Several customers who feed presses and packing lines want a small four-axis handling arm. It picks a part up in front, tips it or turns it end for end, carries it over the top and sets it down behind. It all happens in one upright plane, and the tool points straight down at both ends. We need 12 kg payload, gripper included, and 906 mm reach from the first joint's axis to the tool face. Every joint should manage 250 deg/s, and the arm should repeat within 0.05 mm. Machines stand close together, so nothing may be wider than 360 mm. Two people carry it into place, so 55 kg at most. The halls are dusty with some splashing, 0 to 40 °C: make it IP54. Keep the arm's own wiring where it can't snag.

It bolts to frames that customers already have: four M12 threads, 160 mm apart along the arm's plane and 270 across it. Grippers fit ISO 9409-1-31.5-4-M5. Power and control come from our existing cabinet, 230 V and 1.7 kW, through two cables that end in one rectangular size 16B connector at the front of the foot. The gripper also needs eight signals, 30 V and 0.5 A each, on an eight-pole M12 socket somewhere past the elbow.

Plan on 300 a year. It's a mid-priced product, so spend on what makes it accurate and keep the rest simple. We're a machinery builder working in small batches. There's no money for moulds or dies, and two fitters do all the assembly.

# The design

**Four movements in one plane**

The tool has to travel and tilt in an upright plane, and the part has to turn. Three parallel pitch axes do the first and a turning flange does the second. A SCARA arm also has four axes, but it can't tip a part. A swivelling base would spend an axis on leaving a plane that the job never leaves.

The links are 440 mm from shoulder to elbow, then 435 along and 35 up to the wrist, and 85 to the tool face. Stretched out, that gives 440 + √(520² + 35²) = 961 mm. With the shoulder at −55°, the elbow at −150° and the wrist at −65°, the tool points straight down 740 mm behind the shoulder.

The yoke leans back 30°. Relative to the yoke the arm swings from −96° to +130°. The lean turns that into −126° to +100°, which shares the travel more evenly between back and front.

**What each joint must hold**

I estimate 16.3 kg for the upper arm, 8.8 for the forearm with its elbow housing and 2.1 for the wrist, with the two long links' centres halfway along. Level and stretched, the 12 kg load gives 12 × 9.81 × 0.961 = 113 N m at the shoulder, and the links bring it to about 224. The elbow sees about 90. The wrist sees 10 from the load at the tool face.

Backlash rules out ordinary planetary gears: one arc minute at 961 mm is already 0.28 mm. All four joints get strain-wave units with crossed roller bearings.

- Shoulder: 750 W, 2.39 N m × 121 × 0.8 = 231 N m, rated at 230.
- Elbow: 400 W, 1.27 × 101 × 1.2 × 0.75 = 115 N m.
- Wrist and flange: 100 W each, 0.32 × 101 × 0.7 = 22.6 N m, rated at 22.

At 297 deg/s the shoulder motor turns 297 × 121 / 6 = 5,990 rpm. Its reducer allows 7,000 in oil, so this joint is oil-filled; the others run in grease.

**A shoulder motor inside the hub**

A motor outside the cheek would stand 120 mm beyond a face that is already 119 from the middle plane. With the foot's 159 on the other side, that makes 398 mm, over the limit. So reducer, adapter and motor lie in line through the arm's hub, 178 mm in all. The far cheek's hollow journal has a 102 mm bore, so the motor, 100.8 across its corners, can come out past it once the leads, their tray and the plastic sleeve are out.

**Belts at elbow and wrist**

A coaxial elbow motor would fill the space that the leads need to cross the joint. The motor therefore lies across the upper arm, 160 mm from the elbow, and drives through a 15 mm wide HTD belt. Its 20 and 24 tooth pulleys lift the torque from 96 to 115 N m and keep the reducer's input at 5,000 rpm, under the 5,600 allowed in grease. The wrist has a 9 mm belt at 135 mm centres, with equal pulleys. Both motors sit on slotted plates with a jack screw and 1.5 mm of travel each way.

**Holding the links square and on their zeros**

Each pitch joint is a fork. The reducer carries one side and locates the joint endways. A ball bearing on a hollow steel journal carries the other, with 0.3 mm of end play so the two don't fight. The bearing seats are bored 0.04% small. Aluminium outgrows steel by about 9.5 µm per metre and kelvin, so at nominal size they stay tight some 42 K above assembly temperature, to about 60 °C. At the top of H7 the shoulder's keeps only 0.02 mm, gone in 15 K, the elbow's 0.005 and the wrist's nothing, so all three tolerances must be tightened.

Friction alone won't hold the shoulder's zero. Twelve M5 screws at 7 kN each, with a friction of 0.1 on a 50 mm radius, hold 420 N m. The gear's peak is 459, and the motor's full peak current could give 230 × 15 / 4.8 = 720. Two pins take the torque. At 720 N m each would see 720 / 0.1 m = 7.2 kN, or about 385 MPa in the diamond pin's 18.8 mm² neck; hardened, it bears about 900. The round pin is drawn unhardened, to ISO 2338, and must become an ISO 8734. The diamond shape lets the bought reducer's holes lie slightly off along the radius.

**Nine leads round the joints**

Moving leads keep a bend radius of 7.5 diameters, so a 6 mm lead needs 45 mm. At the shoulder they hang in a loop inside the far cheek. At the elbow five leads form a loose coil through the journal. At the wrist, eleven unsleeved cores make 5.5 turns, so 120° of travel changes the coil by only 6%. A clamp or tie on each side of a joint keeps the movement where it belongs. Acetal sleeves keep the leads off the journals' steel.

**Castings without dies**

At 300 a year without dies, the six links are sand cast in A356 and aged to T6. Walls are 6 to 8 mm on the large links, with 1° of draft and 2.5 mm of stock on most milled faces. Steel weldments would weigh more and need the same boring. Foot and yoke are separate castings, as are elbow housing and forearm, so each can be machined squarely and the wrist can be built into the forearm on the bench.

Round adapters and input housings are turned from 6061, journals and input shafts from C45. Flat plates are laser cut, and the lead holders are sintered in PA12, which needs no mould. Motors, reducers, bearings, belts, seals and connectors are bought.

**Keeping dust and splashes out**

Covers sit on 1 mm NBR gaskets pressed to 0.8. Flanged joints that must seal have O-rings or liquid sealant. The turning joints have lip seals at the reducers and sealed ball bearings on the idle sides. The supply connector, encoder battery board and tray draw out of the foot as one unit, so the cell is changed with the arm bolted down.

**Stops**

M10 screw heads meet polyurethane blocks 2° past the range at shoulder and elbow. The forearm's scooped end stops the wrist. The flange has no hard stop.

**Order of building**

The wrist and its flange drive come first, then forearm, wrist belt and elbow housing. Yoke goes on foot, and the upper arm, with its reducer inside, is lowered between the cheeks. The shoulder motor follows through the far side, then the elbow. The harness is drawn in with the side and back covers off. These are fitted next, and the connector unit and the foot's hatch go on last. Belts are reached under the side covers, and the oil ports under the shoulder cap.

**Check against the brief**

- Payload: to be tested. At 906 mm, links level, the shoulder needs about 12 × 9.81 × 0.906 + 111 = 218 of its 230 N m, before harness, grease and the two added brakes are counted. At full stretch it needs 224, and a load centre 50 mm ahead of the tool face uses up the rest. The wrist's 22 N m holds a centre up to about 90 mm ahead.
- Reach: met, 961 mm to the tool face. The wrist centre, and so a plumb tool, reaches 876; whether that's enough is still to be asked of the buyer.
- Picking in front and setting down behind: met, tool plumb 599 mm in front and 740 behind.
- Speed: 250 deg/s isn't shown under load. The gearing allows 297 at the slowest joints, but lifting at full stretch takes 224 × 4.36 / 0.8 = 1,220 W from the shoulder's 750 W motor; its short-time torque at that speed must be worked out.
- Repeatability: to be tested.
- Width: met, 318 mm across the foot.
- Mass: about 46 kg with harness, grease and paint; to be confirmed on the scales.
- IP54 and 0 to 40 °C: to be tested, with the hub's temperature measured in a hot hall.
- Frame, gripper, supply connector and signal socket: met, with holes for M12 at 160 × 270 mm, four M5 on a 31.5 mm circle, a 16B with two glands, and an eight-pole M12 rated 30 V 2 A.
- Cabinet: to be tested. The motors' ratings make 1,350 W at their shafts, which leaves 350 of the 1,700 for losses and brakes, and peaks come on top, so their sum must be worked out. Whether its controller can run a safety-rated travel limit is still to be checked.
- Wiring: met; the arm's own leads run inside.
- Tooling: met; the castings need patterns and core boxes, but nothing needs a die or a lasting mould. Volume: to be tested, as two fitters have about 2 × 1,700 / 300 = 11 hours for each arm. Price: not costed.

Two weak spots could hurt someone, and what each of them needs is missed. The stops are meant for the drives' peak torque and a slow overrun, which is still to be calculated for screw, block and casting. They won't hold the loaded arm at full speed, estimated at 230 J, so the controller must limit travel. Before release, that limit must be safety-rated and brake shoulder and elbow short of their stops. At the gear's peak of 459 N m, less 224 for gravity, the shoulder takes about 230 / 235 = 0.98 rad, or 56°, to stop, so its speed must fall well ahead of the range's ends. Still to be worked out are how it falls at both joints, and whether the cabinet's controller and the motors' encoders can be trusted with it.

The elbow and wrist brakes sit behind their belts, so a broken belt frees the joint. Before release, both joints need a brake on the reducer's side of the belt that closes when the belt breaks. Room for them has to be worked out, as the covers leave only 1.6 mm beyond the elbow's pulley cap and 0.7 beyond the wrist's. So does the sensing of a break, as the encoders sit on the motors too. The model still lacks both these brakes and the safety-rated travel limit.

One more stays open: the wrist body thins to 2 mm between the nose bore and its reducer seat. Its stress at the 37 N m peak has to be calculated, and the seat moved outward if that's too high.

design.py (build123d, millimetres) builds the pieces and their assembly, and ends with product, the parts list, where each made piece names the folder of its shop programs. Its other words: bodies: what moves as one, the first standing still; joins: how the copies of a body hold; joints: a tree, each at 0 in the pose drawn; couples: gears, screws, belts and cables; cables: drawn only; order: each copy with the way it comes from, and how far; show: about six seconds of the product at work; stands: false if it is held, hung or bolted down; mounted: what a wall, door or bench holds; yearly: how many are made in a year; spec: the ratings, loads, sizes and flows of such a product; drives: what moves each axis; tools: tool points with their payload; unit: two parts of one bought reducer or screw. Part 1 of 5:

FILE: design.py
"""Four-axis handling arm, 12 kg, 906 mm reach: three pitch axes in one plane and a turning tool flange."""

import math
from functools import cache
from typing import NamedTuple

from build123d import *


# ---------------------------------------------------------------- axes
SHOULDER_HEIGHT = 227
UPPER_ARM = 440
ELBOW_OFFSET = 35
FOREARM = 435
TOOL_FACE = 85
LEAN = 30  # the yoke leans back on its pedestal
RANGES = {"shoulder": (-126, 100), "elbow": (-195, 65), "wrist": (-120, 120), "flange": (-360, 360)}
OVERRUN = 2  # the stop screws of shoulder and elbow meet their buffers so many degrees past the range

# ---------------------------------------------------------------- casting and fitting
DRAFT = math.tan(math.radians(1))  # all links but the wrist are parted at y = 0
STOCK = 2.5  # on machined faces of castings
PRINT = 25  # core prints stand out so far
CAST_GAP = 2  # beside a piece that is bedded in an unmachined pocket
GASKET, GASKET_GAP = 1, 0.8
LEAD_IN = 0.5
BOSS_FILLET = 3  # where a cast boss or pad meets its wall
PILOT_PLAY, LINK_PLAY = 0.04, 0.08  # come off a spigot's diameter: where it centres a gear, and where it sits in a link
TIGHT = 0.02  # comes off the seat of a pressed pin
M5_FIT, GRIND_STOCK = 0.008, 0.12  # a ground bearing seat is so much over its size (m5); what the lathe leaves on its radius
SHRINK_FIT = 0.0004  # of its diameter comes off the seat of an idle bearing: tight up to 60 C, and within its C3 play; it goes into the warmed casting with retaining compound
EDGE_BREAK = 0.3  # of the milled edges that a hand meets; cut by the programs and not drawn
NICKEL_T = 0.005  # on the tool flange, whose two H7 holes are cut larger to take it
SLIDING = 0.02  # play of a seat that slides or is bonded
FLOAT = 0.3  # end play of an idle bearing, so that the reducer alone locates its joint
SQUEEZE = 0.3  # of a lead under its clamp
PITCH = {3: 0.5, 4: 0.7, 5: 0.8, 6: 1, 8: 1.25, 10: 1.5, 16: 1.5}
TAP_DRILL = {3: 2.5, 4: 3.3, 5: 4.2, 6: 5, 8: 6.8, 10: 8.5, 16: 14.5}
CLEARANCE = {3: 3.4, 4: 4.5, 5: 5.5, 6: 6.6, 8: 9, 10: 11, 12: 13.5}
X, Y, Z = Vector(1, 0, 0), Vector(0, 1, 0), Vector(0, 0, 1)


# ---------------------------------------------------------------- drawing aids
def polar(r, degrees, centre=(0, 0)):
    return centre[0] + r * math.cos(math.radians(degrees)), centre[1] + r * math.sin(math.radians(degrees))


def ring(pcd, count, start=0, centre=(0, 0)):
    return [polar(pcd / 2, start + 360 * k / count, centre) for k in range(count)]


def grid(half_u, half_v, centre=(0, 0)):
    return [(centre[0] + a * half_u, centre[1] + b * half_v) for a, b in ((1, 1), (-1, 1), (-1, -1), (1, -1))]


def oblong(u0, u1, v0, v1, r):
    """The corner circles of a rounded rectangle."""
    return [(u1 - r, v1 - r, r), (u0 + r, v1 - r, r), (u0 + r, v0 + r, r), (u1 - r, v0 + r, r)]


def arcs(circles, inset=0):
    """A taut line round circles (u, v, r), counter-clockwise; a negative r is a hollow. Gives each arc's centre, radius and angles."""
    ways = []
    for (u, v, r), (nu, nv, nr) in zip(circles, circles[1:] + circles[:1]):
        ways.append(math.degrees(math.atan2(nv - v, nu - u) - math.acos((r - nr) / math.hypot(nu - u, nv - v))))
    turns = [(b - a) % 360 if c[2] > 0 else -((a - b) % 360) for a, b, c in zip(ways[-1:] + ways, ways, circles)]
    return [((u, v), r - inset, a, a + turn) for (u, v, r), a, turn in zip(circles, ways[-1:] + ways, turns)]


def outline(circles, inset=0, plane=Plane.XY):
    """That line as a wire on a plane."""
    corners = [[plane.from_local_coords(polar(r, a + (b - a) * t, centre)) for t in (0, 0.5, 1)] for centre, r, a, b in arcs(circles, inset)]
    edges = []
    for corner, following in zip(corners, corners[1:] + corners[:1]):
        edges += [Edge.make_three_point_arc(*corner), Edge.make_line(corner[2], following[0])]
    return Wire(edges)


def on_rim(circles, inset, spots):
    """The points of an outline's inset line that lie nearest to the spots."""
    wire = outline(circles, inset)
    return [(round(p.X, 1), round(p.Y, 1)) for p in (wire.closest_points(Vertex(u, v, 0))[0] for u, v in spots)]


def side(y):
    """The plane at y, with x and z as its coordinates."""
    return Plane.XZ.offset(-y)


def slab(circles, levels, edge=0):
    """A side outline drawn along y through levels (y, inset); edge rounds both its ends."""
    solid = Solid.make_loft([outline(circles, inset, side(y)) for y, inset in levels], ruled=True)
    ends = solid.faces().sort_by(Axis.Y)
    return solid.fillet(edge, ends[0].edges() + ends[-1].edges()) if edge else solid


def drafted(circles, y0, y1, true_at, inset=0, edge=0):
    """A slab that tapers both ways from the parting, and has the outline's own size at true_at."""
    return slab(circles, [(y, inset + (abs(y) - true_at) * DRAFT) for y in ((y0, 0, y1) if y0 < 0 < y1 else (y0, y1))], edge)


def prism(circles, plane, depth, inset=0):
    return Solid.extrude(Face(outline(circles, inset, plane)), plane.z_dir * depth)


def turned(profile, at=(0, 0, 0), axis=Z, angle=360):
    """A profile of (radius, height) points revolved about an axis; a third number rounds that corner."""
    face = Face(Wire.make_polygon([(p[0], 0, p[1]) for p in profile]))
    for r, h, radius in (p for p in profile if len(p) > 2):
        face = face.fillet_2d(radius, [face.vertices().sort_by_distance((r, 0, h))[0]])
    return Solid.revolve(face, angle, Axis.Z).moved(frame(at, axis))


def frame(at, axis):
    """The place whose z lies along axis; its x stays in the plane of the arm."""
    axis = Vector(axis)
    return Plane(at, x_dir=X if abs(axis.Y) > 0.5 else Y.cross(axis), z_dir=axis).location


def barrel(steps, centre=(0, 0)):
    """A solid of revolution about a pitch axis, from its (radius, y) outline."""
    return turned([(0, steps[0][1]), *steps, (0, steps[-1][1])], (centre[0], 0, centre[1]), Y)


def block(x, y, z):
    return Solid.make_box(x[1] - x[0], y[1] - y[0], z[1] - z[0], Plane((x[0], y[0], z[0])))


def across(y, spots):
    return [Vector(u, y, v) for u, v in spots]


def on(plane, spots):
    return [plane.from_local_coords(spot) for spot in spots]


class Holes(NamedTuple):
    """Like holes: their mouths, and the way that points out of the metal."""
    mouths: list
    out: Vector
    kind: str  # "tap", "drill" or "ream"
    d: float
    depth: float  # of the thread, or at full diameter
    through: bool = False
    sink: tuple = ()  # a counterbore (diameter, depth), or a countersink (diameter,)
    clear: float = 0  # how far the counterbore reaches above the mouth
    point: float = 140  # of the drill

    def drilled(self):
        """Diameter and depth of the drill."""
        if self.kind == "tap":
            return TAP_DRILL[self.d], self.depth + (0 if self.through else 3 * PITCH[self.d])
        return (round(self.d - 0.2, 1), self.depth + (0 if self.through else 1)) if self.kind == "ream" else (self.d, self.depth)

    def solids(self):
        d, depth = self.drilled()
        r, above = self.d / 2, self.clear + 0.5
        mouth = [(r, above)]
        if len(self.sink) == 2:
            mouth = [(self.sink[0] / 2, above), (self.sink[0] / 2, -self.sink[1]), (r, -self.sink[1])]
        elif self.sink:
            mouth = [(self.sink[0] / 2, above), (self.sink[0] / 2, 0), (r, r - self.sink[0] / 2)]
        step = [(r, -self.depth), (d / 2, -self.depth)] if depth > self.depth else []
        end = [(r, -depth - 0.2), (0, -depth - 0.2)] if self.through else [*step, (d / 2, -depth), (0, -depth - d / 2 / math.tan(math.radians(self.point / 2)))]
        tool = turned([(0, above), *mouth, *end])
        return [tool.moved(frame(mouth, self.out)) for mouth in self.mouths]

    def seats(self, grip=0):
        """Where the screws' heads bear, grip above the mouths."""
        return [frame(mouth + self.out * grip, self.out) for mouth in self.mouths]

    def threads(self):
        start = self.sink[1] if len(self.sink) == 2 else 0
        return [{"male": False, "d": self.d, "pitch": PITCH[self.d], "from": tuple(m - self.out * start), "to": tuple(m - self.out * self.depth)} for m in self.mouths if self.kind == "tap"]


class Bore(NamedTuple):
    """A stepped bore: steps are (diameter, depth from the mouth), the widest first; those in fits are H7, with a lead-in."""
    mouth: Vector
    out: Vector
    steps: list
    fits: tuple = ()
    clear: float = STOCK + 1

    def solids(self):
        profile, top = [(0, self.clear)], 0
        for k, (d, depth) in enumerate(self.steps):
            lead = LEAD_IN if d in self.fits else 0
            profile += [(d / 2 + lead, self.clear)] if k == 0 else []
            profile += [(d / 2 + lead, -top), (d / 2, -top - lead)] if lead else [(d / 2, -top)] if k else []
            profile, top = profile + [(d / 2, -depth)], depth
        return [turned([*profile, (0, -top)], self.mouth, self.out)]


def groove(o_ring, z, way):
    """Profile points of an O-ring's face groove, from the inside outward; way is the direction of its depth."""
    r, half, depth = (o_ring[0] + o_ring[1]) / 2, 2 * o_ring[1] / 3, 0.76 * o_ring[1]
    return [(r - half, z), (r - half, z + way * depth), (r + half, z + way * depth), (r + half, z)]


def face_groove(o_ring, centre, out):
    return turned([(r, z or 0.5) for r, z in groove(o_ring, 0, -1)], centre, out)


def cut(*tools):
    """Takes solids, holes and bores out of the part being built."""
    add([solid for tool in tools for solid in tool.solids()], mode=Mode.SUBTRACT)


# ---------------------------------------------------------------- bought drive parts: flanges and pilots to catalogue sizes, lengths estimated
class Reducer(NamedTuple):
    """Hat-type strain wave unit with its crossed roller bearing."""
    ring_d: float
    spline_d: float
    spline_h: float
    width: float
    ring_pcd: float
    spline_pcd: float
    screw: int
    hat_d: float
    pilot_d: float
    pilot_h: float
    shaft: float
    ratio: int  # with the flexspline held
    shaft_end: float  # where the input shaft bottoms in the wave generator
    hub: tuple  # the wave generator's hub: its diameter, and where it ends
    register: tuple  # the pilot bore in the rigid outer ring, on the input side: diameter, depth
    o_ring: tuple  # lies on the floor of that bore
    dowel: tuple  # two pins between the screws of the circular spline: diameter, depth in the spline, pitch circle, angle

    def dowels(self, turn=0):
        return ring(self.dowel[2], 2, self.dowel[3] + turn)

    @property
    def spline_seat(self):
        """The register in a link that centres the circular spline."""
        return self.spline_d + PILOT_PLAY


class Plug(NamedTuple):
    """A latching plug. Its latch lets it in one way round only, and its nose enters no socket but its own."""
    name: str
    length: float
    width: float
    height: float
    nose: tuple


class Motor(NamedTuple):
    """AC servo motor with holding brake and absolute encoder."""
    frame: float
    pilot: float
    pcd: float
    screw: int
    flange: float
    shaft: float
    shaft_length: float
    stator: float
    brake: float
    encoder: float
    brake_d: float
    encoder_d: float
    plug: Plug  # for its phases, earth and brake
    rear_plugs: bool = False  # its leads leave along the axis


class Bearing(NamedTuple):
    bore: float
    d: float
    width: float

    @property
    def shrunk_seat(self):
        return round(self.d * (1 - SHRINK_FIT), 2)


# The dowels keep the zero within 0.07 degrees where friction under the screws would not. At mu 0.1 the splines' faces hold 420, 202 and 38 N m; with the drive's peak current
# the joints give 720, 370 and 70, which would load each pin alone with 7.2, 4.6 and 1.3 kN, 385 MPa of shear at most. The idle bearings take the tilt off these faces.
# Diamond pins bear only along the pitch circle, so the holes may lie 0.12 off along the radius. The shoulder has one beside its round dowel; at elbow and wrist a register
# centres the spline, and both pins are diamond. Their ground m6 shanks are 0.012 to 0.032 tight in the links' reamed seats
DIAMOND_LAND = 0.25  # of the pin's diameter
SIZE_32 = Reducer(142, 115, 18, 44, 132, 100, 5, 80, 86, 4, 19, 121, 23, (35, 46), (120, 4), (116, 1.5), (6, 8, 100, 0))
SIZE_25 = Reducer(110, 90, 14, 34, 102, 77, 4, 62, 67, 2.5, 14, 101, 9, (25, 22.2), (93, 4), (89, 1.5), (5, 8, 80, 15))
SIZE_17 = Reducer(80, 64, 8, 19, 74, 54, 3, 43, 47, 1.5, 8, 101, 5.5, (15, 14.3), (66, 3), (63, 1), (4, 7, 54, 45))
POWER_PLUG, SMALL_PLUG, ENCODER_PLUG = Plug("Motor plug", 20, 11, 10, (17, 7.5)), Plug("Small motor plug", 14, 9, 8, (11, 6)), Plug("Encoder plug", 10, 10, 8, (8, 8))
MOTOR_750 = Motor(80, 70, 90, 6, 8, 19, 35, 60, 38, 22, 72, 40, POWER_PLUG, True)
MOTOR_400 = Motor(60, 50, 70, 5, 7, 14, 30, 68, 30, 20, 56, 48, POWER_PLUG)
MOTOR_100 = Motor(40, 30, 46, 4, 5, 8, 20, 46, 24, 14, 38, 32, SMALL_PLUG)
MOTOR_100_SHORT = Motor(40, 30, 46, 3, 4, 8, 20, 39, 18, 14, 38, 32, SMALL_PLUG)  # shorter than a stock motor, as robot makers order it
B6822, B6816, B6810 = Bearing(110, 140, 16), Bearing(80, 100, 10), Bearing(50, 65, 7)
B6805, B6002, B6802, B698 = Bearing(25, 37, 7), Bearing(15, 32, 9), Bearing(15, 24, 5), Bearing(8, 19, 6)
BEARINGS = {B6822: "6822", B6816: "6816", B6810: "6810", B6805: "6805", B6002: "6002", B6802: "6802", B698: "698"}
KEYS = {8: (2, 1.2, 6), 14: (5, 3, 12), 19: (6, 3.5, 14)}  # DIN 6885 A, by shaft: width, depth in the shaft, length
END_SCREW = {8: 3, 14: 5, 19: 6}

# ---------------------------------------------------------------- harness
# A lead is a bundle of single, finely stranded ETFE cores in a braided sleeve 0.4 thick. A core of 1 mm2 is 1.8 across and one of 0.3 mm2 1.3 (both 600 V),
# one of 0.14 mm2 is 1, and a screened pair 2.2. They lay up as follows, and what a joint bends keeps a radius of 7.5 diameters over its whole range.
#   shoulder and elbow power   4 x 1.8 and 2 x 1.3   5.0 bare, 5.8 sleeved
#   wrist and flange power     6 x 1.3               3.9 bare, 4.7 sleeved
#   encoders                   the pair and 4 x 1    3.3 bare, 4.1 sleeved
#   user                       8 x 1                 3.3 bare, 4.1 sleeved
LEADS = {  # each with its diameter, in the order in which they rise through the pedestal
    "flange power": 5, "wrist power": 5, "elbow power": 6, "shoulder power": 6,
    "user": 5, "elbow encoder": 4.5, "shoulder encoder": 4.5, "wrist encoder": 4.5, "flange encoder": 4.5}
FORE_LEADS = {lead: LEADS[lead] for lead in ("flange power", "wrist power", "user", "wrist encoder", "flange encoder")}  # these cross the elbow
CORES = {  # the wrist's own two leads, from the forearm's bracket to the flange motor, have no sleeve: their cores lie side by side
    (lead, k): d for lead, sizes in (("flange power", [1.3] * 6), ("flange encoder", [1] * 4 + [2.2])) for k, d in enumerate(sizes)}
LEAD_PITCH = 6.5


def stacked(leads, start, end, sizes=LEADS):
    """The middle of each of some leads that lie side by side and share a width."""
    gap = (end - start - sum(sizes[lead] for lead in leads)) / len(leads)
    return {lead: start + sum(sizes[before] + gap for before in leads[:k]) + (sizes[lead] + gap) / 2 for k, lead in enumerate(leads)}


class Clamp(NamedTuple):
    """A bar that is screwed down over some of the leads."""
    leads: dict
    height: float
    screw: int
    pitch: float = LEAD_PITCH
    squeeze: float = SQUEEZE

    @property
    def span(self):
        return self.pitch * len(self.leads) + 2.5 * self.screw

    def offset(self, lead):
        return self.pitch * (list(self.leads).index(lead) - (len(self.leads) - 1) / 2)

    def screws(self, at):
        return [(at[0] + way * self.span / 2, at[1]) for way in (1, -1)]

    def pad(self, at):
        return oblong(at[0] - self.span / 2 - 6, at[0] + self.span / 2 + 6, at[1] - 6, at[1] + 6, 5)


ARM_CLAMP, FORE_CLAMP = Clamp(FORE_LEADS, 11, 4), Clamp(CORES, 6.5, 3, 2.7, 0.2)
ARM_CLAMP_AT, FORE_CLAMP_AT = (15, 356), (64, 0)
YOKE_CLAMP_PAD, ARM_CLAMP_PAD = 88.5, 89
YOKE_CLAMP_SCREWS, YOKE_CLAMP_SEAT = [(20, -104), (70, -104)], oblong(14, 76, -110, -98, 5)
SCREW_PLATE_T = 2  # steel plates spread the load of the splines' screws over the castings

# ---------------------------------------------------------------- foot (origin on the floor under the shoulder)
YOKE_PLACE = Pos(0, 0, SHOULDER_HEIGHT) * Rot(0, LEAN, 0)
DRUM_R, DRUM_X, SEAM_DEPTH = 115, 20, 166
SEAM = Plane(YOKE_PLACE * Pos(DRUM_X, 0, -SEAM_DEPTH))
FOOT_FRONT, FOOT_REAR, FOOT_HALF, FOOT_HEIGHT, FOOT_CORNER = -194, 9, 156, 25, 12
FOOT_CENTRE = -93
DATUM_HALF, DATUM_LENGTH = 159, 108
ANCHORS = grid(80, 135, (FOOT_CENTRE, 0))
ANCHOR_SEAT_Z, ANCHOR_SEAT_D, ANCHOR_SEATS = 21, 80, grid(92, 153, (FOOT_CENTRE, 0))
BOX_HALF, BOX_HEIGHT, BOX_WINDOW = 88, 110, oblong(-68, 68, 22, 94, 10)
PEDESTAL_FLARE, PEDESTAL_FILLET, BOX_FILLET = 5, 5, 4
ZERO_MARK = 4  # the width of the dimples and slots that face each other across each joint and seam
FOOT_WALL, FOOT_DECK = 8, 14
HATCH, HATCH_RECESS, HATCH_DEPTH = oblong(-182, -26, -80, 80, 16), oblong(-189, -14, -94, 94, 12), 4.5
DRUM_SPIGOT, DRUM_SPIGOT_H, DRUM_HOLE = 100, 5, 84
DRUM_SCREWS, DRUM_PIN, DRUM_O_RING = ring(132, 6, 30), [(-85, 0)], (190, 3)
EARTH_AT, EARTH_SEAT = polar(72, 120), SEAM.offset(-FOOT_DECK - 2 * STOCK)  # a boss under the deck
PANEL, PANEL_T, PANEL_SCREWS = oblong(-85, 85, 5, 108, 4), 5, grid(77, 43, (0, 57))
PANEL_RIVETS = [(-38, 94), (10, 94)]  # blind holes for a rating plate
HATCH_SCREWS = [(x, y) for x in (-170, -102, -34) for y in (-87, 87)]


def front(x):
    """The plane at x, with y and z as its coordinates."""
    return Plane.YZ.offset(x)


def zero_mark(mouth, out, depth=2):
    return Holes([Vector(mouth)], Vector(out), "drill", ZERO_MARK, depth, point=118, clear=1)


FOOT_HOLES = {
    "anchor": Holes(on(Plane.XY.offset(ANCHOR_SEAT_Z), ANCHORS), Z, "drill", CLEARANCE[12], ANCHOR_SEAT_Z, True),
    "floor pin": Holes(on(Plane.XY, [(FOOT_CENTRE - 66, 130), (FOOT_CENTRE + 66, -143)]), -Z, "ream", 6, FOOT_HEIGHT + 1, True),
    "hatch": Holes(on(Plane.XY.offset(HATCH_DEPTH), HATCH_SCREWS), -Z, "tap", 4, 8),
    "panel": Holes(on(front(FOOT_FRONT), PANEL_SCREWS), -X, "tap", 4, 8),
    "yoke": Holes(on(SEAM.offset(-FOOT_DECK), DRUM_SCREWS), -SEAM.z_dir, "drill", CLEARANCE[8], FOOT_DECK, True, (16, 0), 30),
    "earth": Holes(on(EARTH_SEAT, [EARTH_AT]), -SEAM.z_dir, "tap", 4, 9, False, (16, 0), 30),
    "yoke pin": Holes(on(SEAM, DRUM_PIN), SEAM.z_dir, "ream", 8 - TIGHT, 9),
    **{f"{name} datum": Holes(across(way * DATUM_HALF, [(FOOT_CENTRE + x, 11) for x in (-42, 42)]), Y * way, "tap", 8, 12, sink=(9,)) for name, way in (("near", -1), ("far", 1))},
    **{f"{name} datum pin": Holes(across(way * DATUM_HALF, [(FOOT_CENTRE, 11)]), Y * way, "drill", 4, 6, sink=(4.6,), point=118) for name, way in (("near", -1), ("far", 1))},
    "drum zero": zero_mark(SEAM.from_local_coords((0, -DRUM_R, -8)), -Y),
}
FOOT_BORE = Bore(SEAM.origin, SEAM.z_dir, [(DRUM_SPIGOT, FOOT_DECK + STOCK + 1)], (DRUM_SPIGOT,))

# ---------------------------------------------------------------- yoke (origin on the shoulder, z along the pedestal)
HUB_R, FORK_HALF, RUNNING_GAP = 80, 71, 0.5
HUB_HALF = FORK_HALF - RUNNING_GAP
CHEEK_FACE, CHEEK_EDGE, CAP_R, CAP_T = 119, 101, 60, 6
CHEEK_SEAM, CHEEK_COVER_TOP = 100, 125
YOKE_WALL, YOKE_DECK, CHEEK_WEB = 8, 16, 85
YOKE_ROWS = [  # z, front x, rear x, half width, fullness
    (-176, -95, 135, 115, 2), (-154, -95, 133, 115, 2), (-132, -89, 129, 115, 2.1), (-110, -78, 124, 116, 2.5),
    (-88, -71, 118, 116, 3.1), (-66, -69, 111, 117, 3.8), (-44, -70, 100, 116, 4.3), (-22, -70, 85, 114, 4.3), (0, -69, 69, 110, 4.2)]
YOKE_GAP = [(150, 100, 30), (-115, 100, 30), (-140, -140, 30), (-98, -141, 18), (-57, -140, -14), (-18, -128, -25), (35, -143, -40), (160, -110, 30)]
YOKE_GAP_EDGE = 14
LOOP_BAY = (44, -92, 64)  # the rear of the far cheek, in which the leads hang
CHEEK_COVER = [(0, 0, HUB_R), (-10, -132, 24), LOOP_BAY]
CHEEK_SCREWS = on_rim(CHEEK_COVER, 4.5, [(-63, 39), (-68, -28), (-51, -87), (-24, -146), (58, -150), (103, -85), (76, 5), (25, 70)])
# The heads of cap screws are the stops of shoulder and elbow. They hold the drives' peak torque and a slow overrun; at speed the controller's limits stop the arm.
STOP_SCREW, STOP_D, STOP_H = 10, 16, 10
BUFFER, BUFFER_PROUD = (20, 18, 11), 8  # a block at each end of their tracks: across, along, thick; how far it stands out of its pocket
TRACK_FLOOR = HUB_HALF + STOP_H + 3  # as cast
SHOULDER_STOP_R, SHOULDER_STOP_ANGLES = 91, (78, 102)
SHOULDER_TRACK = (SHOULDER_STOP_R, SHOULDER_STOP_ANGLES[0] + LEAN + RANGES["shoulder"][0] - OVERRUN, SHOULDER_STOP_ANGLES[1] + LEAN + RANGES["shoulder"][1] + OVERRUN)
FORK_RAMP = 2  # the faces of a fork end in a ramp of one in so many, which leads the link in
SIDE_PAD, SIDE_PAD_Y, SIDE_PAD_HOLES = oblong(8, 52, -147, -131, 7), 120, [(18, -139), (42, -139)]
FRONT_LUG = [(-74, -147, 4), (-80, -147, 4), (-101, -161, 3), (-74, -160, 4)]  # its top slopes away, clear of the arm on its stop
SHOULDER_JOURNAL_PCD = 124
YOKE_SEAM = Plane((DRUM_X, 0, -SEAM_DEPTH))
YOKE_HOLES = {
    "foot": Holes(on(YOKE_SEAM, DRUM_SCREWS), -Z, "tap", 8, YOKE_DECK, True),
    "foot pin": Holes(on(YOKE_SEAM, DRUM_PIN), -Z, "ream", 8 + TIGHT, 9),
    "spline": Holes(across(-CHEEK_WEB, ring(SIZE_32.spline_pcd, 12, 15)), -Y, "drill", CLEARANCE[5], CHEEK_WEB - FORK_HALF, True),
    "dowel": Holes(across(-CHEEK_WEB, SIZE_32.dowels(LEAN)), -Y, "ream", SIZE_32.dowel[0] - TIGHT, CHEEK_WEB - FORK_HALF, True),
    "side pad": Holes(across(-SIDE_PAD_Y, SIDE_PAD_HOLES), -Y, "tap", 5, 6),
    "journal": Holes(across(CHEEK_WEB, ring(SHOULDER_JOURNAL_PCD, 6)), Y, "tap", 5, 8),
    "clamp": Holes(across(YOKE_CLAMP_PAD, YOKE_CLAMP_SCREWS), Y, "tap", 4, 8),
    "cover": Holes(across(CHEEK_SEAM, CHEEK_SCREWS), Y, "tap", 4, 8),
    "cheek zero": zero_mark((-HUB_R, -FORK_HALF - 5, 0), -X),  # the hub's mark faces it when the arm leans with the pedestal, at -LEAN
    "drum zero": zero_mark((DRUM_X, -DRUM_R, 8 - SEAM_DEPTH), -Y),
}
YOKE_BORES = {
    "near": Bore(Vector(0, -CHEEK_FACE, 0), -Y, [(112, CHEEK_FACE - CHEEK_WEB), (SIZE_32.pilot_d, CHEEK_FACE - FORK_HALF + 3)], (SIZE_32.pilot_d,)),
    "far": Bore(Vector(0, CHEEK_SEAM, 0), Y, [(139, CHEEK_SEAM - CHEEK_WEB), (B6822.bore + 3, CHEEK_SEAM - FORK_HALF + 3)], (B6822.bore + 3,)),
}

# ---------------------------------------------------------------- upper arm (origin on the shoulder)
ELBOW = (0, UPPER_ARM)
PRONG_R, PRONG_SEAM, ELBOW_COVER_TOP = 65, 103, 117
PRONG_FOOT = (22, 282, 55)
ELBOW_COVER = [(*ELBOW, PRONG_R), (-104, 369, -60), PRONG_FOOT]
ARM_SIDE = [(54, 20, 19), PRONG_FOOT, *ELBOW_COVER[:2], (-132, 253, -100), (-101, 87, -49), (-52, 20, 20)]
WAIST_HALF, WAIST_CORNER, WAIST_ROWS = 65, 20, [(20, -88, 75), (55, -64, 75.5), (90, -53.5, 76), (PRONG_FOOT[1], -30.5, 79)]  # z, front x, rear x
ARM_GAP = [(90, 520, 35), (-90, 520, 35), (-115, 235, 35), (-85, 225, 35), (22, 298, -30), (40, 286, -40), (130, 293, 35)]
ARM_GAP_EDGE = 28
ARM_WALL, PRONG_WEB, MOTOR_WEB, MOTOR_WEB_T = 7, 83, 77, 12
ARM_BULKHEAD, ARM_BULKHEAD_T, ADAPTER_T, ADAPTER_PILOT = SIZE_32.width + 8 - FORK_HALF, 14, 8, 112
STOP_PAD_T = 16.5
ELBOW_CENTRES, ELBOW_BELT_LEAN = 160, 9.5  # belt 430-5M on pulleys of 20 and 24 teeth
ELBOW_MOTOR = polar(ELBOW_CENTRES, ELBOW_BELT_LEAN - 90, ELBOW)
ELBOW_COVER_SCREWS = on_rim(ELBOW_COVER, 4.5, [(-54, 465), (-43, 386), (-30, 316), (-6, 242), (50, 242), (70, 316), (64, 386), (38, 487)])
ELBOW_COVER_PLUGS = [(12, 372), (41, 372)]
ELBOW_STOP_R, ELBOW_STOP_ANGLE = 76, 168
ELBOW_TRACK = (ELBOW_STOP_R, ELBOW_STOP_ANGLE + RANGES["elbow"][0] - OVERRUN, ELBOW_STOP_ANGLE + RANGES["elbow"][1] + OVERRUN, ELBOW)
ELBOW_JOURNAL_PCD, ELBOW_PAD_R = 94, 54
GATE_FLAT = HUB_R + 0.5  # where the gate is milled off, under the hub


class Slide(NamedTuple):
    """The sliding plate of a belt motor."""
    r: float
    t: float
    slot_r: float
    tab_w: float
    tab_h: float
    tab_at: float  # outer face of the tab
    pin: float
    jack: tuple  # the jack screw's length, and its reach from the tab to the pin
    window: tuple  # that the motor slides in: its gap beside the motor's flats at the ends of the travel, and its corners' radius

    @property
    def jack_h(self):
        """The jack screw's height over the seat: just clear of the bend."""
        return 2 * self.t + 3.5

    @property
    def pin_at(self):
        """How far the jack pin stands from the motor's axis."""
        return self.tab_at + self.jack[1] + self.pin / 2


ELBOW_SLIDE, WRIST_SLIDE = Slide(43, 5, 37, 16, 24, 54, 6, (30, 23), (1, 6.5)), Slide(34, 4, 28, 12, 19, 43, 6, (10, 3), (2, 8.5))
SLIDE_TRAVEL, TAB_ROOM, WASHER_T = 1.5, 6, 0.8  # each way; from the tab to the centre of its pocket's round end; ISO 7089 M4, over each slot
ELBOW_JACK_PIN = polar(ELBOW_SLIDE.pin_at, ELBOW_BELT_LEAN + 90, ELBOW_MOTOR)  # on a spot face, where the prong's web is thick
ELBOW_JACK_DEPTH, ELBOW_JACK_SPOT = 7, 14
ARM_HOLES = {
    "reducer": Holes(across(ARM_BULKHEAD, ring(SIZE_32.ring_pcd, 12, 15)), -Y, "tap", 5, ARM_BULKHEAD_T, True),
    "stop": Holes(across(-HUB_HALF, [polar(SHOULDER_STOP_R, a) for a in SHOULDER_STOP_ANGLES]), -Y, "tap", STOP_SCREW, STOP_PAD_T, True),
    "hub zero": zero_mark((-HUB_R, 6 - HUB_HALF, 0), -X),
    "prong zero": zero_mark((0, -FORK_HALF - 6, UPPER_ARM + PRONG_R), Z),
    "ring": Holes(across(-PRONG_WEB, ring(SIZE_25.ring_pcd, 12, 0, ELBOW)), -Y, "drill", CLEARANCE[4], PRONG_WEB - FORK_HALF, True),
    "slide": Holes(across(-MOTOR_WEB, ring(2 * ELBOW_SLIDE.slot_r, 4, 45 + ELBOW_BELT_LEAN, ELBOW_MOTOR)), -Y, "tap", 4, 7.5),
    "jack pin": Holes(across(-PRONG_WEB, [ELBOW_JACK_PIN]), -Y, "ream", ELBOW_SLIDE.pin - TIGHT, ELBOW_JACK_DEPTH),
    "journal": Holes(across(PRONG_WEB, ring(ELBOW_JOURNAL_PCD, 6, 0, ELBOW)), Y, "tap", 4, PRONG_WEB - FORK_HALF, True),
    "clamp": Holes(across(ARM_CLAMP_PAD, ARM_CLAMP.screws(ARM_CLAMP_AT)), Y, "tap", 4, 7),
    "near cover": Holes(across(-PRONG_SEAM, ELBOW_COVER_SCREWS), -Y, "tap", 4, 8),
    "far cover": Holes(across(PRONG_SEAM, ELBOW_COVER_SCREWS), Y, "tap", 4, 8),
}
ARM_BORES = {
    "near hub": Bore(Vector(0, ARM_BULKHEAD, 0), -Y, [(ADAPTER_PILOT, ARM_BULKHEAD_T + 1)], (ADAPTER_PILOT,)),
    "near hub face": Bore(Vector(0, ARM_BULKHEAD, 0), -Y, [(SIZE_32.ring_d + 1, 0)]),
    "far hub": Bore(Vector(0, HUB_HALF, 0), Y, [(B6822.shrunk_seat, B6822.width), (B6822.d - 10, B6822.width + 9)], (B6822.shrunk_seat,)),
    "near prong": Bore(Vector(0, -PRONG_SEAM, UPPER_ARM), -Y, [(111, PRONG_SEAM - PRONG_WEB), (SIZE_25.register[0], PRONG_SEAM - FORK_HALF + 3)], (SIZE_25.register[0],)),
    "far prong": Bore(Vector(0, PRONG_SEAM, UPPER_ARM), Y, [(108, PRONG_SEAM - PRONG_WEB), (B6816.bore + 3, PRONG_SEAM - FORK_HALF + 3)], (B6816.bore + 3,)),
    "motor seat": Bore(Vector(ELBOW_MOTOR[0], -PRONG_SEAM, ELBOW_MOTOR[1]), -Y, [(2 * ELBOW_SLIDE.r + 3.5, PRONG_SEAM - MOTOR_WEB)]),
    "jack spot": Bore(ARM_HOLES["jack pin"].mouths[0], -Y, [(ELBOW_JACK_SPOT, 0)]),
}

# ---------------------------------------------------------------- elbow housing (origin on the elbow)
FORE_HALF, FORE_HEIGHT, FORE_EDGE = 60, 53, 5  # half width and half height of the forearm's box
FORE_SEAM, SEAM_GAP, SEAM_LIP = -106, 0.8, 3
HOUSING_TOP, HOUSING_BOTTOM = ELBOW_OFFSET + FORE_HEIGHT, ELBOW_OFFSET - FORE_HEIGHT
HOUSING_BOSS_R, ZERO_LUG_R, ZERO_LUG_W = 70, 77, 12
HOUSING_SIDE = [(0, 0, 73), (53, HOUSING_TOP - 8, 8), (-130, HOUSING_TOP - 8, 8), (-130, HOUSING_BOTTOM + 8, 8), (-88, HOUSING_BOTTOM - 14, -14)]
HOUSING_WALL, HOUSING_FLANGE, HOUSING_BULKHEAD_T = 6, 16, 10
HOUSING_BULKHEAD = SIZE_25.width - FORK_HALF
BACK_TILT, BACK_AT, BACK_COVER_T = 12, 66, 9
BACK = Plane(Rot(0, -BACK_TILT, 0) * front(BACK_AT).location)
BACK_COVER, BACK_WINDOW, BACK_SCREWS = oblong(-59, 59, -31, 74, 10), oblong(-26, 40, -25, 66, 10), grid(53, 44, (0, 21.5))
FORE_SPIGOT, FORE_SPIGOT_H, FORE_HOLE = 54, 4, 40
FORE_SCREWS, FORE_PIN, FORE_SCREW_FACE = grid(14, 33), [(42, 0)], 88
FORE_O_RING, GUIDE_H, GUIDE_SHOULDER, GUIDE_BORE = (93, 1.5), 8, 50.5, 36
ELBOW_SEAL = Bearing(110, 122, 6)
TOP_PAD, TOP_PAD_Z, TOP_PAD_HOLES = oblong(-55, -35, -23, 23, 8), HOUSING_TOP + 3, [(-45, -14), (-45, 14)]


def seam_slot(x):
    return [(x + way * 7, 0, ZERO_MARK / 2) for way in (1, -1)]


HOUSING_FRONT = front(FORE_SEAM).shift_origin((FORE_SEAM, 0, ELBOW_OFFSET))
HOUSING_HOLES = {
    "spline": Holes(across(HOUSING_BULKHEAD, ring(SIZE_25.spline_pcd, 12)), -Y, "drill", CLEARANCE[4], HOUSING_BULKHEAD_T, True),
    "dowel": Holes(across(HOUSING_BULKHEAD, SIZE_25.dowels()), -Y, "ream", SIZE_25.dowel[0] - TIGHT, HOUSING_BULKHEAD_T, True),
    "stop": Holes(across(-HUB_HALF, [polar(ELBOW_STOP_R, ELBOW_STOP_ANGLE)]), -Y, "tap", STOP_SCREW, HUB_HALF - FORE_HALF + HOUSING_WALL + 5, True),
    "zero": zero_mark((0, 5 - HUB_HALF, ZERO_LUG_R), Z),
    "drum": Holes(across(HOUSING_BULKHEAD + HOUSING_BULKHEAD_T, ring(30, 2)), Y, "tap", 3, 5.5),
    "forearm": Holes(on(HOUSING_FRONT.offset(HOUSING_FLANGE), FORE_SCREWS), X, "drill", CLEARANCE[8], HOUSING_FLANGE, True),
    "forearm pin": Holes(on(HOUSING_FRONT, FORE_PIN), -X, "ream", 6 + TIGHT, 8),
    "cover": Holes(on(BACK, BACK_SCREWS), BACK.z_dir, "tap", 4, 8),
    "top pad": Holes(on(Plane.XY.offset(TOP_PAD_Z), TOP_PAD_HOLES), Z, "tap", 4, 5),
}
HOUSING_BORES = {
    "near": Bore(Vector(0, -HUB_HALF, 0), -Y, [(ELBOW_SEAL.d, 8), (113, 22), (SIZE_25.spline_seat, HUB_HALF + HOUSING_BULKHEAD)], (ELBOW_SEAL.d, SIZE_25.spline_seat)),
    "far": Bore(Vector(0, HUB_HALF, 0), Y, [(B6816.shrunk_seat, B6816.width), (B6816.d - 8, HUB_HALF - HOUSING_BULKHEAD - HOUSING_BULKHEAD_T)], (B6816.shrunk_seat,)),
    "front": Bore(HOUSING_FRONT.origin, -X, [(FORE_SPIGOT, FORE_SPIGOT_H + GUIDE_H + 0.3), (GUIDE_SHOULDER, HOUSING_FLANGE + STOCK + 1)], (FORE_SPIGOT,)),
    "screw face": Bore(HOUSING_FRONT.offset(HOUSING_FLANGE).origin, X, [(FORE_SCREW_FACE, 0)], clear=4),
}

# ---------------------------------------------------------------- forearm (origin on the wrist)
FORE_END, FORE_CREASE, FORE_COVER_END, TIP_R = FOREARM + FORE_SEAM, 121, 225, 47
FORE_COVER_SEAM, FORE_COVER_TOP, FORE_COVER_WALL = 52, 61, 2


def fore_side(end, corner):
    crease = [(FORE_CREASE, way * (FORE_HEIGHT - 30), 30) for way in (1, -1)]
    return [(end - corner, FORE_HEIGHT - corner, corner), crease[0], (0, 0, TIP_R), crease[1], (end - corner, corner - FORE_HEIGHT, corner)]


FORE_COVER = fore_side(FORE_COVER_END - 0.5, 1)
FORE_COVER_SCREWS = on_rim(FORE_COVER, 3.7, [(-TIP_R, 0), *((x, way * TIP_R) for x in (27, 118, 209) for way in (1, -1))])
FORE_COVER_PLUGS = [(80, -21), (80, 21)]
FORE_BEARS = oblong(SEAM_LIP - FORE_HALF, FORE_HALF - SEAM_LIP, SEAM_LIP - FORE_HEIGHT, FORE_HEIGHT - SEAM_LIP, FORE_EDGE)
FORE_WALL, FORE_FLANGE = 6, 16
PRONG_NEAR, PRONG_FAR, PRONG_PAD, PRONG_PAD_R = -46, 43.5, 41, 44
SCOOP = [(77, 70, 12), (-60, 70, 12), (-60, -70, 12), (77, -70, 12), (64, 0, -9)]  # clears the nose at either end of its swing, and is its hard stop
SCOOP_PLAN = [(-90, PRONG_NEAR), (42, PRONG_NEAR), (95, -35), (95, 33), (48, PRONG_FAR), (-90, PRONG_FAR)]
SCOOP_FILLET = 7
FORE_WINDOW = oblong(84, FORE_COVER_END - 11, -41, 41, 24)
BRACKET_SCREWS = [(FORE_COVER_END - 15.5, way * 37.5) for way in (1, -1)]
WRIST_CENTRES, WRIST_MOTOR_SEAT, WRIST_SEAT_T, WRIST_WEB = 135, 34.5, 8, 45  # belt 348-3M on two pulleys of 26 teeth
BELT_CHANNEL, BELT_FLOOR = oblong(0, 110, -18, 18, 10), 47.5
WRIST_JACK_PIN = (WRIST_CENTRES - WRIST_SLIDE.pin_at, 0)
WRIST_JOURNAL_PCD = 62
OUTLET_X, OUTLET_SEAT, OUTLET_T = 177, FORE_HEIGHT - 3, 4
OUTLET_BOSS = 11
OUTLET, OUTLET_WINDOW, OUTLET_SCREWS = oblong(OUTLET_X - 28, OUTLET_X + 28, -21, 21, 5), oblong(OUTLET_X - 19, OUTLET_X + 18, -13, 13, 6), grid(23, 16, (OUTLET_X, 0))
FORE_HOLES = {
    "ring": Holes(across(WRIST_WEB, ring(SIZE_17.ring_pcd, 12)), Y, "drill", CLEARANCE[3], WRIST_WEB - PRONG_PAD, True),
    "slide": Holes(across(WRIST_MOTOR_SEAT, ring(2 * WRIST_SLIDE.slot_r, 4, 45, (WRIST_CENTRES, 0))), Y, "tap", 4, WRIST_SEAT_T, True),
    "jack pin": Holes(across(WRIST_MOTOR_SEAT, [WRIST_JACK_PIN]), Y, "ream", WRIST_SLIDE.pin - TIGHT, WRIST_SEAT_T, True),
    "journal": Holes(across(-FORE_COVER_SEAM, ring(WRIST_JOURNAL_PCD, 4, 45)), -Y, "tap", 3, FORE_COVER_SEAM + PRONG_NEAR, True),
    "clamp": Holes(across(-FORE_COVER_SEAM, [spot[::-1] for spot in FORE_CLAMP.screws(FORE_CLAMP_AT[::-1])]), -Y, "tap", 3, 6),
    "bracket": Holes(across(-FORE_COVER_SEAM, BRACKET_SCREWS), -Y, "tap", 3, 6),
    "zero": zero_mark((0, (PRONG_NEAR - FORE_COVER_SEAM) / 2, TIP_R), Z, 1),
    "near cover": Holes(across(-FORE_COVER_SEAM, FORE_COVER_SCREWS), -Y, "tap", 3, 8),
    "far cover": Holes(across(FORE_COVER_SEAM, FORE_COVER_SCREWS), Y, "tap", 3, 6),
    "housing": Holes(on(front(FORE_END), FORE_SCREWS), X, "tap", 8, FORE_FLANGE, True),
    "housing pin": Holes(on(front(FORE_END), FORE_PIN), X, "ream", 6 - TIGHT, 9),
    "outlet": Holes(on(Plane.XY.offset(OUTLET_SEAT), OUTLET_SCREWS), Z, "tap", 3, 6.5),
}
FORE_BORES = {
    "far": Bore(Vector(0, FORE_COVER_SEAM, 0), Y, [(SIZE_17.ring_d + 0.6, FORE_COVER_SEAM - WRIST_WEB), (SIZE_17.register[0], FORE_COVER_SEAM - PRONG_PAD + 3)], (SIZE_17.register[0],)),
    "near": Bore(Vector(0, -FORE_COVER_SEAM, 0), -Y, [(B6810.bore + 3, FORE_COVER_SEAM + PRONG_NEAR + 1)], (B6810.bore + 3,)),
    "motor seat": Bore(Vector(WRIST_CENTRES, FORE_COVER_SEAM, 0), Y, [(2 * WRIST_SLIDE.r + 4, FORE_COVER_SEAM - WRIST_MOTOR_SEAT)]),
}

# ---------------------------------------------------------------- wrist body and nose (origin on the wrist)
NOSE_R, NOSE_BACK, NOSE_SEAM, NOSE_FACE, DISC_FACE = 42, 34, 48, 68, 78  # distances ahead of the wrist axis
WRIST_R, WRIST_STEP, NECK_R = 42, -14, 36
WRIST_NEAR, WRIST_FAR = PRONG_NEAR + 1.5, PRONG_PAD - SIZE_17.width
WRIST_GEAR = frame((0, WRIST_FAR, 0), Y)
WRIST_FLOOR, WRIST_SCREWS = -9, [polar(SIZE_17.spline_pcd / 2, a) for a in (60, 90, 120, 240, 270, 300)]  # they pass beside the flange's motor, and two dowels take the torque
POST_SCREWS = [polar(SIZE_17.spline_pcd / 2, a) for a in (255, 285)]
WRIST_SLOT = [(0, y, ZERO_MARK / 2) for y in (-24, -34)]  # its zero mark, on top
NOSE_HOLE = Z.rotate(Axis.X, 30)  # the way of a thread for the clip of the tool's leads
NOSE_ADAPTER_T, NOSE_PILOT, NOSE_MOTOR_FACE, NOSE_O_RING = 3, 58, 44.5, (62, 1.5)
NOSE_SPLINE = NOSE_SEAM + NOSE_ADAPTER_T + SIZE_17.width
WRIST_HOLES = {
    "spline": Holes(across(WRIST_FAR, WRIST_SCREWS), Y, "drill", CLEARANCE[3], WRIST_FAR - WRIST_FLOOR, True),
    "dowel": Holes(on(Plane(WRIST_GEAR), SIZE_17.dowels()), Y, "ream", SIZE_17.dowel[0] - TIGHT, 8),
    "post": Holes(across(WRIST_FLOOR, POST_SCREWS), -Y, "tap", 3, 8),
    "clip": Holes([NOSE_HOLE * NOSE_R - X * (NOSE_SEAM - 6)], NOSE_HOLE, "tap", 4, 6, sink=(6,), point=118),
    "nose": Holes(on(front(-NOSE_SEAM), ring(SIZE_17.ring_pcd, 12, 15)), -X, "tap", 3, 6),
}
WRIST_BORES = {
    "near": Bore(Vector(0, WRIST_NEAR, 0), -Y, [(B6810.shrunk_seat, B6810.width), (B6810.d - 4, WRIST_FLOOR - WRIST_NEAR)], (B6810.shrunk_seat,)),
    "far": Bore(Vector(0, PRONG_PAD + 3, 0), Y, [(120, 4), (SIZE_17.ring_d + 1, SIZE_17.width - 4), (SIZE_17.spline_d + 2, SIZE_17.width), (SIZE_17.spline_seat, SIZE_17.width + 3)], (SIZE_17.spline_seat,)),
    "nose": Bore(Vector(-NOSE_SEAM, 0, 0), -X, [(NOSE_PILOT, 4), (53, 11), (40, 62), (34, 77)], (NOSE_PILOT,)),
}


# ---------------------------------------------------------------- covers, journals, belt drives and fittings
COVER_WALL, COVER_RIM = 4, 10
TOOL_PILOT, TOOL_RECESS, TOOL_RECESS_DEPTH, TOOL_PCD = 40, 20, 6, 31.5  # ISO 9409-1-31.5-4-M5
SHOULDER_SEAL, MOTOR_SEAL, ELBOW_SHAFT_SEAL, WRIST_SHAFT_SEAL = Bearing(35, 45, 7), Bearing(8, 14, 4), Bearing(18, 26, 4), Bearing(10, 14, 3)
NOSE_SEAL, HUB_SEAL = Bearing(64, 68, 3), Bearing(115, 122, 5)  # thin seals such as come with the reducers, their sizes estimated
RACE_SEAL = {SIZE_32: HUB_SEAL, SIZE_17: NOSE_SEAL}  # in the outer ring, before the crossed rollers; the elbow's is in its housing
PLUG_FLANGE_T, CAP_SCREWS = 5, ring(78, 4, 2 * LEAN)
SOCKET_Z, SOCKET_CUTOUT, SOCKET_SCREWS = 55, (82, 35), (51.5, 16)  # heavy-duty connector, size 16B
GLAND_Y, HOOD_LENGTH, GLAND_LENGTH, SUPPLY_CABLE = 23, 80, 32, 17
LUG_T, LUG_LENGTH, LOCK_WASHER_T = 0.8, 14, 0.5
USER_SOCKET_X, BLANKS = OUTLET_X - 10, grid(5.5, 7, (OUTLET_X + 8, 0))

BOARD, BOARD_AT, BOARD_SCREWS, STANDOFF = (70, 84), (-143, 0), grid(30, 37), 6
TRAY_PLACE, TRAY_T, TRAY_LENGTH, TRAY_HALF = Pos(FOOT_FRONT - GASKET_GAP, 0, 24.5), 3, 88, 58
TRAY_EAR_W, TRAY_EAR_H = 13, 22
BOARD_OUTLETS = {f"{joint} encoder": (14, y) for joint, y in (("elbow", -11.5), ("shoulder", 1.5), ("wrist", 14.5), ("flange", 34))}
HOLDER_AT, HOLDER_PEGS = (-6, 0), [(0, 23.25), (-12, -23.25)]
BOARD_INLET, BOARD_T, BOARD_CORNER, BOARD_PLUG_H = (-22, -14), 1.6, 3, 7.6


class Journal(NamedTuple):
    """The hollow pin on the idle side of a fork."""
    bearing: Bearing
    neck: float  # from the flange to the bearing
    flange_d: float
    flange_t: float
    bore: float
    pcd: float
    count: int
    screw: int
    sunk: bool  # its screws lie flush, as leads pass over them
    lining: float  # the wall of its sleeve
    holder: tuple = ()  # where a holder of the leads is screwed to its flange


class Belt(NamedTuple):
    """An HTD stage; places are distances from the arm's middle plane."""
    pitch: float
    teeth: int  # on the input shaft
    motor_teeth: int
    width: float
    thickness: float
    pitch_line: float  # above the pulley's tips
    groove: tuple  # root radius, depth, flank angle, tip radius
    centres: float
    shaft: float
    inner: Bearing  # on the wave generator's hub
    seal: Bearing
    outer: Bearing  # under the pulley
    hub: float  # where the pulley's hub bears
    flange: tuple  # the pulley's own flange, from and to
    cap: tuple  # the cap's underside, the end of the teeth, the cap's face
    web: float  # the face that the input housing is screwed to
    housing_t: float
    spline: float  # the face of the reducer's circular spline
    motor_face: float

    def tip_r(self, teeth):
        return round(self.pitch * teeth / math.pi / 2 - self.pitch_line, 2)


COIL_POST = 150  # the angle on the arm at which the elbow's coil begins
SHOULDER_JOURNAL = Journal(B6822, CHEEK_WEB - HUB_HALF, 138, 5, 102, SHOULDER_JOURNAL_PCD, 6, 5, True, 2, ring(119, 3, 30))  # the motor passes its bore
ELBOW_JOURNAL = Journal(B6816, PRONG_WEB - HUB_HALF, 104, 5, 70, ELBOW_JOURNAL_PCD, 6, 4, False, 3, [polar(46, COIL_POST + way * 9) for way in (1, -1)])
WRIST_JOURNAL = Journal(B6810, FORE_COVER_SEAM + WRIST_NEAR, 72, 2.5, 44, WRIST_JOURNAL_PCD, 4, 3, True, 2)
ELBOW_BELT = Belt(5, 24, 20, 15, 1.7, 0.57, (1.65, 2.2, 6, 0.5), ELBOW_CENTRES, 14, B6805, ELBOW_SHAFT_SEAL, B6002, 89, (92, 93.6), (107.4, 109.4, 111.4), PRONG_WEB, 4, -HOUSING_BULKHEAD, MOTOR_WEB)
# The 3M groove's root is a tenth wider than the standard's, for a 2 mm cutter
WRIST_BELT = Belt(3, 26, 26, 9, 1.2, 0.38, (1, 1.3, 10, 0.3), WRIST_CENTRES, 8, B6802, WRIST_SHAFT_SEAL, B698, 46.7, (47.2, 48), (54.8, 57.4, 58.3), WRIST_WEB, 2.5, WRIST_FAR, WRIST_MOTOR_SEAT)
SHAFT_SHOULDER = 3  # on a motor's shaft, above its mounting face


# ---------------------------------------------------------------- the six link castings: skin as cast, core, then the machined piece
def plan_prism(corners, z0, z1):
    return Solid.extrude(Face(Wire.make_polygon([(x, y, z0) for x, y in corners])), Z * (z1 - z0))


def stock_over(plane, half, pull=Y):
    """Leaves stock, with draft both ways from the parting, over a face that is milled later; the plane's z points out of the metal."""
    ridge = plane.origin + plane.z_dir * (STOCK - 0.5 + half * DRAFT)
    for way in (1, -1):
        split(bisect_by=Plane(ridge, z_dir=plane.z_dir + pull * way * DRAFT), keep=Keep.BOTTOM)


def bosses(spots, r, y0, y1):
    return [barrel([(r + 0.5, y0), (r, y1)], spot) for spot in spots]


def buffer_places(radius, start, end, centre=(0, 0)):
    """On the floor of a track, where a stop's head touches at either end; y points along the track into the casting."""
    axis = frame((centre[0], -TRACK_FLOOR, centre[1]), -Y)
    return [axis * Rot(0, 0, angle) * Pos(radius, way * STOP_D / 2, 0) * Rot(0, 180, 0) * Rot(0, 0, 90 - 90 * way) for angle, way in ((start, -1), (end, 1))]


def stop_track(radius, start, end, centre=(0, 0)):
    """The groove in a fork's near side that the stop screws run in, with a pocket at each end, in which a buffer is bedded in epoxy. All stay as cast."""
    (wide, long, _), depth = BUFFER, TRACK_FLOOR - HUB_HALF + 6
    inner, outer, past = radius - wide / 2 - 0.5, radius + wide / 2 + 8, math.degrees(math.asin((STOP_D / 2 + BUFFER_PROUD) / radius))
    track = turned([(inner, 0), (outer, 0), (outer, -depth), (inner, -depth)], angle=end - start + 2 * past)
    pocket = block((-wide / 2 - CAST_GAP, wide / 2 + CAST_GAP), (0, long), (0, depth))
    return [track.moved(frame((centre[0], -TRACK_FLOOR, centre[1]), -Y) * Rot(0, 0, start - past)), *(pocket.moved(place) for place in buffer_places(radius, start, end, centre))]


def track_pads(*track):
    """They thicken the fork's web behind the track's two ends."""
    middles = [(place * Pos(0, BUFFER[1] / 3, 0)).position for place in buffer_places(*track)]
    return bosses([(p.X, p.Z) for p in middles], BUFFER[0] - 1, -TRACK_FLOOR, -TRACK_FLOOR - 6)


def fork_pad(r, face, way, centre=(0, 0), rise=1, ramp=FORK_RAMP):
    """As cast on the inside of a fork; once it is milled to its face, it is flat out to r and falls away in a ramp."""
    return barrel([(r - ramp * STOCK, way * (face - STOCK)), (r + ramp * rise, way * (face + rise)), (r + ramp * rise, way * 90)], centre)


def motor_window(motor, slide, centre, lean):
    """The milled opening that a belt motor passes and slides in: a square with a corner toward its joint, drawn out by the travel."""
    gap, r = slide.window
    reach = (motor.frame / 2 + gap - r) * math.sqrt(2)
    return [(*polar(reach, end + corner, polar(SLIDE_TRAVEL, end, centre)), r) for end in (lean, lean + 180) for corner in (-90, 0, 90)]


ELBOW_WINDOW, WRIST_WINDOW = motor_window(MOTOR_400, ELBOW_SLIDE, ELBOW_MOTOR, ELBOW_BELT_LEAN + 90), motor_window(MOTOR_100, WRIST_SLIDE, (WRIST_CENTRES, 0), 180)


def pedestal():
    """The leaning drum, blended into a piece of the foot plate."""
    top = FOOT_HEIGHT + 0.3
    with BuildPart() as drum:
        add(turned([(0, 50), (DRUM_R - 45 / 155 * PEDESTAL_FLARE, 50), (DRUM_R + PEDESTAL_FLARE, -150), (0, -150)], SEAM.origin, SEAM.z_dir))
        plain = drum.part
        add(block((-300, 100), (-140, 140), (-150, top)))
        fillet([e for e in edges() if e.geom_type != GeomType.LINE and abs(e.center().Z - top) < 0.01 and e.bounding_box().size.Z < 0.01], PEDESTAL_FILLET)
        cut(block((FOOT_REAR - 1, 110), (-150, 150), (-160, 100)).cut(plain))
    return drum.part


@cache
def foot_skin():
    with BuildPart() as skin:
        with BuildSketch(Plane.XY.offset(-2 * STOCK)):
            rear, nose = FOOT_REAR + FOOT_HALF * DRAFT, FOOT_FRONT - STOCK + 0.5
            Polygon((nose, -FOOT_HALF), (FOOT_REAR, -FOOT_HALF), (rear, 0), (FOOT_REAR, FOOT_HALF), (nose, FOOT_HALF), (nose - FOOT_HALF * DRAFT, 0), align=None)
            fillet([v for v in vertices() if abs(v.Y) > 1], FOOT_CORNER)
            with Locations((FOOT_CENTRE, 0)):
                RectangleRounded(DATUM_LENGTH, 2 * (DATUM_HALF + STOCK), 4)
        extrude(amount=FOOT_HEIGHT + 10)
        add(drafted(oblong(-300, 100, -STOCK + 0.5, FOOT_HEIGHT, 5), -170, 170, DATUM_HALF), mode=Mode.INTERSECT)
        add(pedestal() & block((FOOT_FRONT + 1, 100), (-150, 150), (1, 200)))
        add(drafted(oblong(FOOT_FRONT - STOCK + 0.5, -90, 2, BOX_HEIGHT, 4), -BOX_HALF, BOX_HALF, BOX_HALF, edge=3) & block((-300, 100), (-150, 150), (-300, 300)).moved(SEAM.location * Pos(0, 0, -299)))
        fillet([e for e in edges(Select.NEW) if abs(e.center().Y) > BOX_HALF - 2 and e.bounding_box().size.Z > BOX_HEIGHT / 2], BOX_FILLET)
        stock_over(SEAM, DRUM_R)
    return skin.part


@cache
def foot_core():
    under_deck = block((-300, 300), (-150, 150), (-300, -FOOT_DECK - STOCK)).moved(SEAM.location)
    with BuildPart() as core:
        add(turned([(0, 0), (DRUM_R - FOOT_WALL, 0), (DRUM_R - FOOT_WALL, -150), (0, -150)], SEAM.origin, SEAM.z_dir) & block((FOOT_FRONT + 14, 0), (-150, 150), (FOOT_HEIGHT - 9, 200)))
        add(prism(HATCH, Plane.XY.offset(-9), 49))
        add(under_deck, mode=Mode.INTERSECT)
        cut(turned([(0, 5), (7.5, 5), (7, -STOCK), (0, -STOCK)], FOOT_HOLES["earth"].mouths[0], SEAM.z_dir))
        add(prism(BOX_WINDOW, front(FOOT_FRONT - 9), 56))
        add(turned([(0, PRINT), (DRUM_SPIGOT / 2 - STOCK, PRINT), (DRUM_SPIGOT / 2 - STOCK, -30), (0, -30)], SEAM.origin, SEAM.z_dir))
    return core.part


def make_foot():
    with BuildPart() as foot:
        add(foot_skin())
        cut(foot_core())
        for plane in (Plane.XY, front(FOOT_FRONT), Plane(SEAM.origin, z_dir=-SEAM.z_dir), side(DATUM_HALF), Plane((0, -DATUM_HALF, 0), z_dir=Y)):
            split(bisect_by=plane, keep=Keep.TOP)
        cut(prism(HATCH_RECESS, Plane.XY.offset(-1), HATCH_DEPTH + 1), FOOT_BORE, face_groove(DRUM_O_RING, SEAM.origin, SEAM.z_dir))
        cut(*(Bore(Vector(x, y, ANCHOR_SEAT_Z), Z, [(ANCHOR_SEAT_D, 0)], clear=8) for x, y in ANCHOR_SEATS))
        cut(*FOOT_HOLES.values())
    return foot.part


def station(z, x0, x1, half, n):
    """A section between an ellipse (n = 2) and a rounded square, through points at even angles."""
    reach = lambda c, s: (abs(c) ** n + abs(s) ** n) ** (-1 / n)
    points = [((x0 + x1) / 2 + (x1 - x0) / 2 * c * reach(c, s), half * s * reach(c, s), z) for c, s in ring(2, 24)]
    return Wire([Edge.make_spline(points, periodic=True, parameters=list(range(25)))])


def yoke_body(wall):
    """Drum and cheeks before the gap is cut; with a wall, the room inside them."""
    sections = [station(z, x0 + wall, x1 - wall, half - wall, n) for z, x0, x1, half, n in YOKE_ROWS]
    face = CHEEK_FACE + STOCK - wall * 1.5
    half = [(HUB_R - wall + (FORK_HALF - CHEEK_EDGE) * DRAFT, CHEEK_EDGE - wall / 2, 6), (CAP_R - 3 - wall / 3, face)]
    cheeks = barrel([*((p[0], -p[1], *p[2:]) for p in half[::-1]), (HUB_R - wall + FORK_HALF * DRAFT, 0), *half])
    return Solid.make_loft(sections).fuse(cheeks)


def front_lug():
    return slab(FRONT_LUG, [(-13, 2), (0, 0), (13, 2)])


@cache
def yoke_skin():
    with BuildPart() as skin:
        add(yoke_body(0))
        split(bisect_by=side(CHEEK_SEAM + STOCK), keep=Keep.TOP)
        add(drafted(CHEEK_COVER, 60, CHEEK_SEAM + STOCK, CHEEK_SEAM, inset=-0.3))
        add(drafted(SIDE_PAD, -SIDE_PAD_Y - STOCK, -100, SIDE_PAD_Y))
        fillet(edges(Select.NEW), BOSS_FILLET)
        add(front_lug())
        stock_over(Plane(YOKE_SEAM.origin, z_dir=-Z), DRUM_R)
        add(turned([(0, 5), (DRUM_SPIGOT / 2 + STOCK, 5), (DRUM_SPIGOT / 2 + STOCK, -DRUM_SPIGOT_H - STOCK), (0, -DRUM_SPIGOT_H - STOCK)], YOKE_SEAM.origin))
    return skin.part


@cache
def yoke_gap():
    """The core between the cheeks."""
    with BuildPart() as gap:
        add(drafted(YOKE_GAP, -FORK_HALF - 1, FORK_HALF + 1, 0, edge=YOKE_GAP_EDGE))
        cut(front_lug(), *(fork_pad(HUB_R - 3, FORK_HALF, way) for way in (1, -1)))
        add(stop_track(*SHOULDER_TRACK))
    return gap.part
